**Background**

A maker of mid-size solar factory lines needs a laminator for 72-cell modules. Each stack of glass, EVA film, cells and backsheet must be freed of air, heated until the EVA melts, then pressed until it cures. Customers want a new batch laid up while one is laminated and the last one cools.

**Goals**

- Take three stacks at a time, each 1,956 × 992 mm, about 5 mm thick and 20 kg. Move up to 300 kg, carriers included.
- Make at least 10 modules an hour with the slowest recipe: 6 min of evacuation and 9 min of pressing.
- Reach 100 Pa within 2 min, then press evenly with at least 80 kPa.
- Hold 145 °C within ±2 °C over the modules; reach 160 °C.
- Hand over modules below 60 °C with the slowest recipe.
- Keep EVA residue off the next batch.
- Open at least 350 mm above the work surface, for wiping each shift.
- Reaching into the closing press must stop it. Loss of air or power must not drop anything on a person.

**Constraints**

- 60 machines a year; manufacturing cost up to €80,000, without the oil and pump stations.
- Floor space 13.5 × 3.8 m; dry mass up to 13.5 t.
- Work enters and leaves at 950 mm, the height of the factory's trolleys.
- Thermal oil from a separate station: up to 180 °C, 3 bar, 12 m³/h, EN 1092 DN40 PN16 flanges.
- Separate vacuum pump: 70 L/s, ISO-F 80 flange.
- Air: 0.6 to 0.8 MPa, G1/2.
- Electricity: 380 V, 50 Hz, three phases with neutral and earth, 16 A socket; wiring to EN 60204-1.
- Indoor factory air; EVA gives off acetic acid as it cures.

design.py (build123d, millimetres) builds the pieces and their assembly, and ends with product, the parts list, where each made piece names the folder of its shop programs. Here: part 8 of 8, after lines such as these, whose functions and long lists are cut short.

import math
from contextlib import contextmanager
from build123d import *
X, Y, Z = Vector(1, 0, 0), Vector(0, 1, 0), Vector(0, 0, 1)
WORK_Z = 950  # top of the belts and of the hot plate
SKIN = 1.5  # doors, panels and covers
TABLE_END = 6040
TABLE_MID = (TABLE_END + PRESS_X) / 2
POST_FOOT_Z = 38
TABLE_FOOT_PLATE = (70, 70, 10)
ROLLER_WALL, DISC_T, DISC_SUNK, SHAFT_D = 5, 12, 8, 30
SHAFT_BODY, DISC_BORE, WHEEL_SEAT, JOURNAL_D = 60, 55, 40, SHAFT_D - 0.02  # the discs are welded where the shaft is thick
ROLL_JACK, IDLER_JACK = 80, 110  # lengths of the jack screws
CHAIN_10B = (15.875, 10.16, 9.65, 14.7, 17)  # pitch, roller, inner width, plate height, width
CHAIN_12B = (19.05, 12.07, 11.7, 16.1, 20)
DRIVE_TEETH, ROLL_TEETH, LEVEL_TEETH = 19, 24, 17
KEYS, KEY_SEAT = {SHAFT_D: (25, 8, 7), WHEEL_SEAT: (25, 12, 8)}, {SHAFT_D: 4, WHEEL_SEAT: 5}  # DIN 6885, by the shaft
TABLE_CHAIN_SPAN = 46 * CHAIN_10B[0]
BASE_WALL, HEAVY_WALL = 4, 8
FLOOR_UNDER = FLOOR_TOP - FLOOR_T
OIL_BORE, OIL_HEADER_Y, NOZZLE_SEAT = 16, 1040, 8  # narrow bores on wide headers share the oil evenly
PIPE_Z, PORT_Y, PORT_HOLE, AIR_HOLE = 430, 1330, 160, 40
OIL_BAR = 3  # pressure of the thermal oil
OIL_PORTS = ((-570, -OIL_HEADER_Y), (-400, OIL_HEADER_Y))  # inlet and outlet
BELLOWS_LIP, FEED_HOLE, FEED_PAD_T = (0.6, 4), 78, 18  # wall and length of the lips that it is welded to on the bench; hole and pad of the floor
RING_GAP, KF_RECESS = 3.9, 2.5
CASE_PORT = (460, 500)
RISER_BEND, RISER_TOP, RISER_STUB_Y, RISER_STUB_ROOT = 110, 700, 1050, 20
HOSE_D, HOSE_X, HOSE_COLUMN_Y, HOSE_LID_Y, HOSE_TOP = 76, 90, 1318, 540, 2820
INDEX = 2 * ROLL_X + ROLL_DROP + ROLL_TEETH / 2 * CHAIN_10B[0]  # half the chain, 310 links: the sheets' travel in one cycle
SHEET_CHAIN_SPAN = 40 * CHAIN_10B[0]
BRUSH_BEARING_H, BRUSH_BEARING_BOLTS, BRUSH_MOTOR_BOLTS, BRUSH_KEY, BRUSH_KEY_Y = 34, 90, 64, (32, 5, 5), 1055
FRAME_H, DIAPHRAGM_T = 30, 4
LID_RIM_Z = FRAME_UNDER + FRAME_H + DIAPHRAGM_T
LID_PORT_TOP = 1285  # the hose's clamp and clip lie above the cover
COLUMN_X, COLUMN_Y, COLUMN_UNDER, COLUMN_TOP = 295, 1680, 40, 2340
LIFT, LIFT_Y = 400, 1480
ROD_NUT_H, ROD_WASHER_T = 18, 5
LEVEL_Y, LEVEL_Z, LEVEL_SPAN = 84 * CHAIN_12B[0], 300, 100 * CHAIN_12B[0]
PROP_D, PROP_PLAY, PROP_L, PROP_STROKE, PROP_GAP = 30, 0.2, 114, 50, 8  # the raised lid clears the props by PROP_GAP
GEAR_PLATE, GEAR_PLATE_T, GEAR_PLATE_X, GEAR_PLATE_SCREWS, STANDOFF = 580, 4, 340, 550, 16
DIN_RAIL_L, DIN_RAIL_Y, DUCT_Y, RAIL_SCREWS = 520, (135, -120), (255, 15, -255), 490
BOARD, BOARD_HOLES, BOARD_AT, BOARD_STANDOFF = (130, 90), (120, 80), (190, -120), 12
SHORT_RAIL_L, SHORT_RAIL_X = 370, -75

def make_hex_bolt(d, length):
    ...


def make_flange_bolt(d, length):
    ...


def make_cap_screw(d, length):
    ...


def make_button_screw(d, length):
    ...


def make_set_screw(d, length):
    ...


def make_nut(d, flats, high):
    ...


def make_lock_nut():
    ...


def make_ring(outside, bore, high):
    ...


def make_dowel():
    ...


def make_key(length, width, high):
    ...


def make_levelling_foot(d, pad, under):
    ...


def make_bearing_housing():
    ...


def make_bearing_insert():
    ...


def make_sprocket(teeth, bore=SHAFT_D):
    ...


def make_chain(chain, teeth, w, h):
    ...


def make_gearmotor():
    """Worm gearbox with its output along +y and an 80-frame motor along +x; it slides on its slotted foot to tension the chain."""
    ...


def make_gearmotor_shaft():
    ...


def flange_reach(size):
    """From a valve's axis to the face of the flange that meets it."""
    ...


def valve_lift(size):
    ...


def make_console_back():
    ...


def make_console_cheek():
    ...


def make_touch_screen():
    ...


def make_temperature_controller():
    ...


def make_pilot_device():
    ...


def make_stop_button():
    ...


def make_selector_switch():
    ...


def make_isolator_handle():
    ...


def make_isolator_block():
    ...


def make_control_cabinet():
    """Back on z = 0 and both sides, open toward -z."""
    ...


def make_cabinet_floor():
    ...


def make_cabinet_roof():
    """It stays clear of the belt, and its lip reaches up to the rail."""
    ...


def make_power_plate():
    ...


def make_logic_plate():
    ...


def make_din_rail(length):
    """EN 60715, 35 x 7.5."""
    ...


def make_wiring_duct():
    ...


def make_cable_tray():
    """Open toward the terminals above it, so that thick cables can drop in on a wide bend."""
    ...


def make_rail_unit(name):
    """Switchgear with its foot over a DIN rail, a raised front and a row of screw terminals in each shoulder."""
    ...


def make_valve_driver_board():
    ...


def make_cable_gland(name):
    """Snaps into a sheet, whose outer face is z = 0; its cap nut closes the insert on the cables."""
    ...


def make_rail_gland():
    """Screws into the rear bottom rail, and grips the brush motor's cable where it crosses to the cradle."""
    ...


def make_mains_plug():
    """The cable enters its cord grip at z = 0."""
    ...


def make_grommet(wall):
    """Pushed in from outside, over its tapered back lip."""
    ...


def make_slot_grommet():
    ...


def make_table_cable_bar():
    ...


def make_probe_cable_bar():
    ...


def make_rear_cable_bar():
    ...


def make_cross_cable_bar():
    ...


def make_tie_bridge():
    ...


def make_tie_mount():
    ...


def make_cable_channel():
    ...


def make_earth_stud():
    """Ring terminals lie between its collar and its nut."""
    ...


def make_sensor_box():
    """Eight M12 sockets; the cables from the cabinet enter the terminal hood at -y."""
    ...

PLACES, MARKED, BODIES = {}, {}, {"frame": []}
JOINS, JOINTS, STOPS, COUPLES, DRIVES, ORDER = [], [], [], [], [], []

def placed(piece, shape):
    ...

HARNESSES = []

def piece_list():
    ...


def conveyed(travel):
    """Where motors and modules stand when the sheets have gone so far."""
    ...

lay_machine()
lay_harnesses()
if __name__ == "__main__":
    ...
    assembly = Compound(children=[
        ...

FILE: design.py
        *placed("Console back", make_console_back()),  # Console back
        *placed("Console cheek", make_console_cheek()),  # Console cheek
        *placed("Touch screen", make_touch_screen()),  # Touch screen
        *placed("Temperature controller", make_temperature_controller()),  # Temperature controller
        *placed("Pilot lamp", make_pilot_device()),  # Pilot lamp
        *placed("Reset button", make_pilot_device()),  # Reset button
        *placed("Start button", make_pilot_device()),  # Start button
        *placed("Stop button", make_stop_button()),  # Stop button
        *placed("Selector switch", make_selector_switch()),  # Selector switch
        *placed("Isolator handle", make_isolator_handle()),  # Isolator handle
        *placed("Isolator block", make_isolator_block()),  # Isolator block
        *placed("Control cabinet", make_control_cabinet()),  # Control cabinet
        *placed("Cabinet floor", make_cabinet_floor()),  # Cabinet floor
        *placed("Cabinet roof", make_cabinet_roof()),  # Cabinet roof
        *placed("Power plate", make_power_plate()),  # Power plate
        *placed("Logic plate", make_logic_plate()),  # Logic plate
        *placed("DIN rail", make_din_rail(DIN_RAIL_L)),  # DIN rail
        *placed("Short DIN rail", make_din_rail(SHORT_RAIL_L)),  # Short DIN rail
        *placed("Wiring duct", make_wiring_duct()),  # Wiring duct
        *placed("Cable tray", make_cable_tray()),  # Cable tray
        *placed("Analogue module", make_rail_unit("Analogue module")),  # Analogue module
        *placed("Contactor", make_rail_unit("Contactor")),  # Contactor
        *placed("Control breaker", make_rail_unit("Control breaker")),  # Control breaker
        *placed("Inverter", make_rail_unit("Inverter")),  # Inverter
        *placed("Main breaker", make_rail_unit("Main breaker")),  # Main breaker
        *placed("Motor breaker", make_rail_unit("Motor breaker")),  # Motor breaker
        *placed("PLC", make_rail_unit("PLC")),  # PLC
        *placed("Power supply", make_rail_unit("Power supply")),  # Power supply
        *placed("Power terminals", make_rail_unit("Power terminals")),  # Power terminals
        *placed("Safety relay", make_rail_unit("Safety relay")),  # Safety relay
        *placed("Signal terminals", make_rail_unit("Signal terminals")),  # Signal terminals
        *placed("Temperature limiter", make_rail_unit("Temperature limiter")),  # Temperature limiter
        *placed("Valve driver board", make_valve_driver_board()),  # Valve driver board

        # What carries cables and hoses
        *placed("Mains gland", make_cable_gland("Mains gland")),  # Mains gland
        *placed("Power gland", make_cable_gland("Power gland")),  # Power gland
        *placed("Signal gland", make_cable_gland("Signal gland")),  # Signal gland
        *placed("Rail gland", make_rail_gland()),  # Rail gland
        *placed("Mains plug", make_mains_plug()),  # Mains plug
        *placed("Cover grommet", make_grommet(SKIN)),  # Cover grommet
        *placed("Grommet", make_grommet(BASE_WALL)),  # Grommet
        *placed("Upright grommet", make_grommet(HEAVY_WALL)),  # Upright grommet
        *placed("Slot grommet", make_slot_grommet()),  # Slot grommet
        *placed("Table cable bar", make_table_cable_bar()),  # Table cable bar
        *placed("Probe cable bar", make_probe_cable_bar()),  # Probe cable bar
        *placed("Rear cable bar", make_rear_cable_bar()),  # Rear cable bar
        *placed("Cross cable bar", make_cross_cable_bar()),  # Cross cable bar
        *placed("Tie bridge", make_tie_bridge()),  # Tie bridge
        *placed("Tie mount", make_tie_mount()),  # Tie mount
        *placed("Cable channel", make_cable_channel()),  # Cable channel
        *placed("Earth stud", make_earth_stud()),  # Earth stud
        *placed("Sensor box", make_sensor_box()),  # Sensor box

        # Standard parts
        *placed("Bolt M10x25", make_hex_bolt(10, 25)),  # Bolt M10x25
        *placed("Bolt M10x30", make_hex_bolt(10, 30)),  # Bolt M10x30
        *placed("Bolt M10x35", make_hex_bolt(10, 35)),  # Bolt M10x35
        *placed("Bolt M12x25", make_hex_bolt(12, 25)),  # Bolt M12x25
        *placed("Bolt M12x80", make_hex_bolt(12, ROLL_JACK)),  # Bolt M12x80
        *placed("Bolt M12x110", make_hex_bolt(12, IDLER_JACK)),  # Bolt M12x110
        *placed("Bolt M16x35", make_hex_bolt(16, 35)),  # Bolt M16x35
        *placed("Bolt M16x45", make_hex_bolt(16, 45)),  # Bolt M16x45
        *placed("Flange bolt M8x20", make_flange_bolt(8, 20)),  # Flange bolt M8x20
        *placed("Cap screw M4x8", make_cap_screw(4, 8)),  # Cap screw M4x8
        *placed("Cap screw M4x22", make_cap_screw(4, 22)),  # Cap screw M4x22
        *placed("Cap screw M5x8", make_cap_screw(5, 8)),  # Cap screw M5x8
        *placed("Cap screw M5x10", make_cap_screw(5, 10)),  # Cap screw M5x10
        *placed("Cap screw M5x12", make_cap_screw(5, 12)),  # Cap screw M5x12
        *placed("Cap screw M5x30", make_cap_screw(5, 30)),  # Cap screw M5x30
        *placed("Cap screw M6x12", make_cap_screw(6, 12)),  # Cap screw M6x12
        *placed("Cap screw M8x20", make_cap_screw(8, 20)),  # Cap screw M8x20
        *placed("Cap screw M8x25", make_cap_screw(8, 25)),  # Cap screw M8x25
        *placed("Cap screw M8x30", make_cap_screw(8, 30)),  # Cap screw M8x30
        *placed("Cap screw M10x110", make_cap_screw(10, 110)),  # Cap screw M10x110
        *placed("Cap screw M20x20", make_cap_screw(20, 20)),  # Cap screw M20x20
        *placed("Button screw M3x6", make_button_screw(3, 6)),  # Button screw M3x6
        *placed("Button screw M4x10", make_button_screw(4, 10)),  # Button screw M4x10
        *placed("Button screw M5x10", make_button_screw(5, 10)),  # Button screw M5x10
        *placed("Button screw M6x16", make_button_screw(6, 16)),  # Button screw M6x16
        *placed("Set screw M6x6", make_set_screw(6, 6)),  # Set screw M6x6
        *placed("Set screw M12x60", make_set_screw(12, 60)),  # Set screw M12x60
        *placed("Set screw M8x12", make_set_screw(8, 12)),  # Set screw M8x12
        *placed("Gland nut", make_nut(40, 50, 7)),  # Gland nut
        *placed("Lock nut M36", make_lock_nut()),  # Lock nut M36
        *placed("Nut M10", make_nut(10, 16, 8.4)),  # Nut M10
        *placed("Nut M12", make_nut(12, 18, 10.8)),  # Nut M12
        *placed("Nut M16", make_nut(16, 24, 14.8)),  # Nut M16
        *placed("Pilot nut", make_nut(22, 27, 8)),  # Pilot nut
        *placed("Thin nut M36", make_nut(36, 55, ROD_NUT_H)),  # Thin nut M36
        *placed("Standoff M3x12", make_ring(4.2, 3, BOARD_STANDOFF)),  # Standoff M3x12
        *placed("Standoff M6x16", make_ring(8.7, 6, STANDOFF)),  # Standoff M6x16
        *placed("Washer M36", make_ring(66, 37, ROD_WASHER_T)),  # Washer M36
        *placed("Dowel 10x40", make_dowel()),  # Dowel 10x40
        *placed("Key 5x5x32", make_key(*BRUSH_KEY)),  # Key 5x5x32
        *placed("Key 8x7x25", make_key(*KEYS[SHAFT_D])),  # Key 8x7x25
        *placed("Key 12x8x25", make_key(*KEYS[WHEEL_SEAT])),  # Key 12x8x25
        *placed("Levelling foot M16", make_levelling_foot(16, 80, POST_FOOT_Z - TABLE_FOOT_PLATE[2])),  # Levelling foot M16
        *placed("Levelling foot M24", make_levelling_foot(24, 100, COLUMN_UNDER)),  # Levelling foot M24
        *placed("Bearing housing", make_bearing_housing()),  # Bearing housing
        *placed("Bearing insert", make_bearing_insert()),  # Bearing insert
        *placed("Drive sprocket", make_sprocket(DRIVE_TEETH)),  # Drive sprocket
        *placed("Roller sprocket", make_sprocket(DRIVE_TEETH, WHEEL_SEAT)),  # Roller sprocket
        *placed("Transport sprocket", make_sprocket(ROLL_TEETH)),  # Transport sprocket
        *placed("Cross chain", make_chain(CHAIN_12B, LEVEL_TEETH, 2 * LEVEL_Y, 0)),  # Cross chain
        *placed("Sheet drive chain", make_chain(CHAIN_10B, DRIVE_TEETH, 0, SHEET_CHAIN_SPAN)),  # Sheet drive chain
        *placed("Table drive chain", make_chain(CHAIN_10B, DRIVE_TEETH, 0, TABLE_CHAIN_SPAN)),  # Table drive chain
        *placed("Upright chain", make_chain(CHAIN_12B, LEVEL_TEETH, 0, LEVEL_SPAN)),  # Upright chain
        *placed("Gearmotor", make_gearmotor()),  # Gearmotor
        *placed("Gearmotor shaft", make_gearmotor_shaft()),  # Gearmotor shaft
    ])

    # Supply: 380 V 50 Hz, three phases, N and PE, 9 A, 5 x 2.5 from a 16 A plug to X1, through isolator Q0 and breaker Q1 (16 A).
    #   Loading, sheet and unloading gearmotors M1 to M3, 2 A each: safety contactors K1 and K2, breakers Q3 to Q5, inverters U1 to U3, 4 x 1.5 screened.
    #   Brush motor M4, 0.4 A: K1 and K2, breaker Q6, contactor K3, 4 x 1.
    # Supply: 24 V 10 A from G1 behind Q2 (6 A), 0 V earthed, through eight fuses of 3 A in X2. Field devices plug into a sensor box on each table and on the press.
    #   Lift valve (raise, lower, props), four pilot valves, beacon and signal tower: outputs of PLC A1 through the high-side switches of the valve driver board, 0.5 and 0.34 mm2.
    #   Five stop buttons in series, both light curtains and four door interlocks, two channels each: safety relay A3, 4 x 0.25 and 4 x 0.34.
    #   Four safety edges, each on a monitored input of A3, 2 x 0.25. Each curtain closes round one half of the press.
    #   A3 drops K1, K2 and the two dump valves (5 x 0.34), each by an output of its own, and resets only if all four report off; for a stop button it also breaks HEAT and PUMP.
    #   Two lid switches, two prop switches, the crossbar switch, the inverters' ready contacts, start and selector: PLC inputs. Touch screen: 24 V and an RS-485 pair.
    #   The lid closes only if the props are in, no inverter has tripped, and each edge of the glass has passed the inlet and outlet eyes within 0.4 s of its time before the crossbar switch.
    #   Two vacuum gauges: analogue module A2, 3 x 0.34 screened. Three thermocouples: controller A5, limiter A4 and A2, type J cable.
    #   The oil and pump stations stand apart, with feeds of their own; sockets 7 and 8 of the press's box carry their HEAT, FLOW and PUMP signals.
    # Supply: air at 0.6 to 0.8 MPa to the filter regulator; 12 x 8 through the lift valve to both ends of each cylinder, 6 x 4 through the pilot valves to the angle valves.
    #   Cross-piloted check valves shut both ends of each cylinder at a stop; their pilots get the whole supply. Lowering takes 0.25 MPa, which raises the cap ends to 0.61.
    #   The props are drawn in through 6 x 4 from behind the dump valves, and only while RAISE holds the lid off them.
    # The sheets go one INDEX in each cycle: the loading belt starts INDEX - TABLE_MID after them, and the unloading belt stops as much before.
    # The laminates cool on the unloading belt in still air, to about 50 C in 12 minutes.
    product = {
        "name": "Solar module laminator",
        "yearly": 60,
        "pieces": piece_list(),
        "bodies": BODIES,
        "joins": JOINS,
        "joints": JOINTS,
        "stops": STOPS,
        "couples": COUPLES,
        "drives": DRIVES,
        "tools": [
            {"on": "Hot plate-1", "at": [0, 0, WORK_Z], "payload_kg": 300},
            {"on": "Conveyor belt-1", "at": [TABLE_MID, 0, WORK_Z], "payload_kg": 300},
            {"on": "Conveyor belt-2", "at": [-TABLE_MID, 0, WORK_Z], "payload_kg": 300},
            {"on": "Diaphragm-1", "at": [0, 0, LID_RIM_Z - DIAPHRAGM_T], "payload_kg": 0},
        ],
        "harnesses": HARNESSES,
        "order": ORDER,
        "show": [
            {"move": {"vent valve": valve_lift(25)}, "seconds": 0.2},
            {"move": {"lid": LIFT}, "seconds": 1.5},
            {"move": {"front prop": PROP_STROKE, "rear prop": PROP_STROKE}, "seconds": 0.2},
            {"move": conveyed(INDEX - TABLE_MID), "seconds": 0.5, "steady": True},
            {"move": conveyed(TABLE_MID), "seconds": 2, "steady": True},
            {"move": conveyed(INDEX), "seconds": 0.5, "steady": True},
            {"move": {"front prop": 0, "rear prop": 0}, "seconds": 0.2},
            {"move": {"lid": 0, "vent valve": 0}, "seconds": 1.5},
            {"move": {"lower vacuum valve": valve_lift(80), "upper vacuum valve": valve_lift(50)}, "seconds": 0.2},
            {"move": {"upper vacuum valve": 0, "press valve": valve_lift(25)}, "seconds": 0.2},
        ],
        "carries": [{"on": ["Hot plate-1"], "newtons": 3000}, {"on": ["Slider bed-1", "Slider bed-2"], "newtons": 3000}, {"on": ["Slider bed-3", "Slider bed-4"], "newtons": 3000}],
        "spec": {
            "size": [2 * TABLE_END, 2 * COLUMN_Y, None],
            "grams": 12_000_000,
            "volts": 380,
            "watts": 3000,  # 75 kW with the oil and pump stations
            "mbar": 0.4,
            "bar": OIL_BAR,
            "meets": ["thermal oil"],
            "wetted": ["Hot plate-1", "Header bar-1", "Header bar-2", "Oil nozzle-1", "Oil nozzle-2", "Oil pipe flange-1", "Oil pipe flange-2", "Oil inlet pipe-1", "Oil outlet pipe-1"],
            "range_c": [30, 180],
            "hot": {"Hot plate-1": 180},
            "vacuum": ["Case floor-1", "Lid plate-1", "Hot plate-1", "Case port tube-1", "Manifold tube-1", "Riser pipe-1"],
            "flows": [
                {"of": "thermal oil", "bar": OIL_BAR, "bore": OIL_BORE, **{end: [x, PORT_Y - 20, PIPE_Z] for end, (x, _) in zip(("in", "out"), OIL_PORTS)}},
                {"of": "air", "bar": 1, "bore": 50, "in": [*CASE_PORT, FLOOR_UNDER - 20], "out": [CASE_PORT[0], PORT_Y - 20, PIPE_Z],
                 "open": {"lower vacuum valve": valve_lift(80)}, "shut": {"lower vacuum valve": 0}},
            ],
            "mates": [
                ["ISO flange-3", "ISO-F80 flange", [CASE_PORT[0], PORT_Y, PIPE_Z], Y],
                ["ISO flange-1", "ISO-F80 flange", [*CASE_PORT, PIPE_Z + flange_reach(80)], -Z],
                ["Bellows ring-1", "ISO-F63 flange", [*OIL_PORTS[0], FLOOR_UNDER - FEED_PAD_T - RING_GAP], Z],
                ["KF50 flange-3", "KF50 flange", [HOSE_X, HOSE_COLUMN_Y, RISER_TOP], Z],
                ["KF50 flange-4", "KF50 flange", [HOSE_X, HOSE_LID_Y, LID_PORT_TOP], Z],
                ["KF25 stub-1", "KF25 flange"],
                ["KF16 stub-1", "KF16 flange"],
                ["Oil flange-1", "PCD 110"],
                ["Oil flange-2", "PCD 110"],
                ["Filter regulator-1", "G1/2"],
            ],
        },
    }
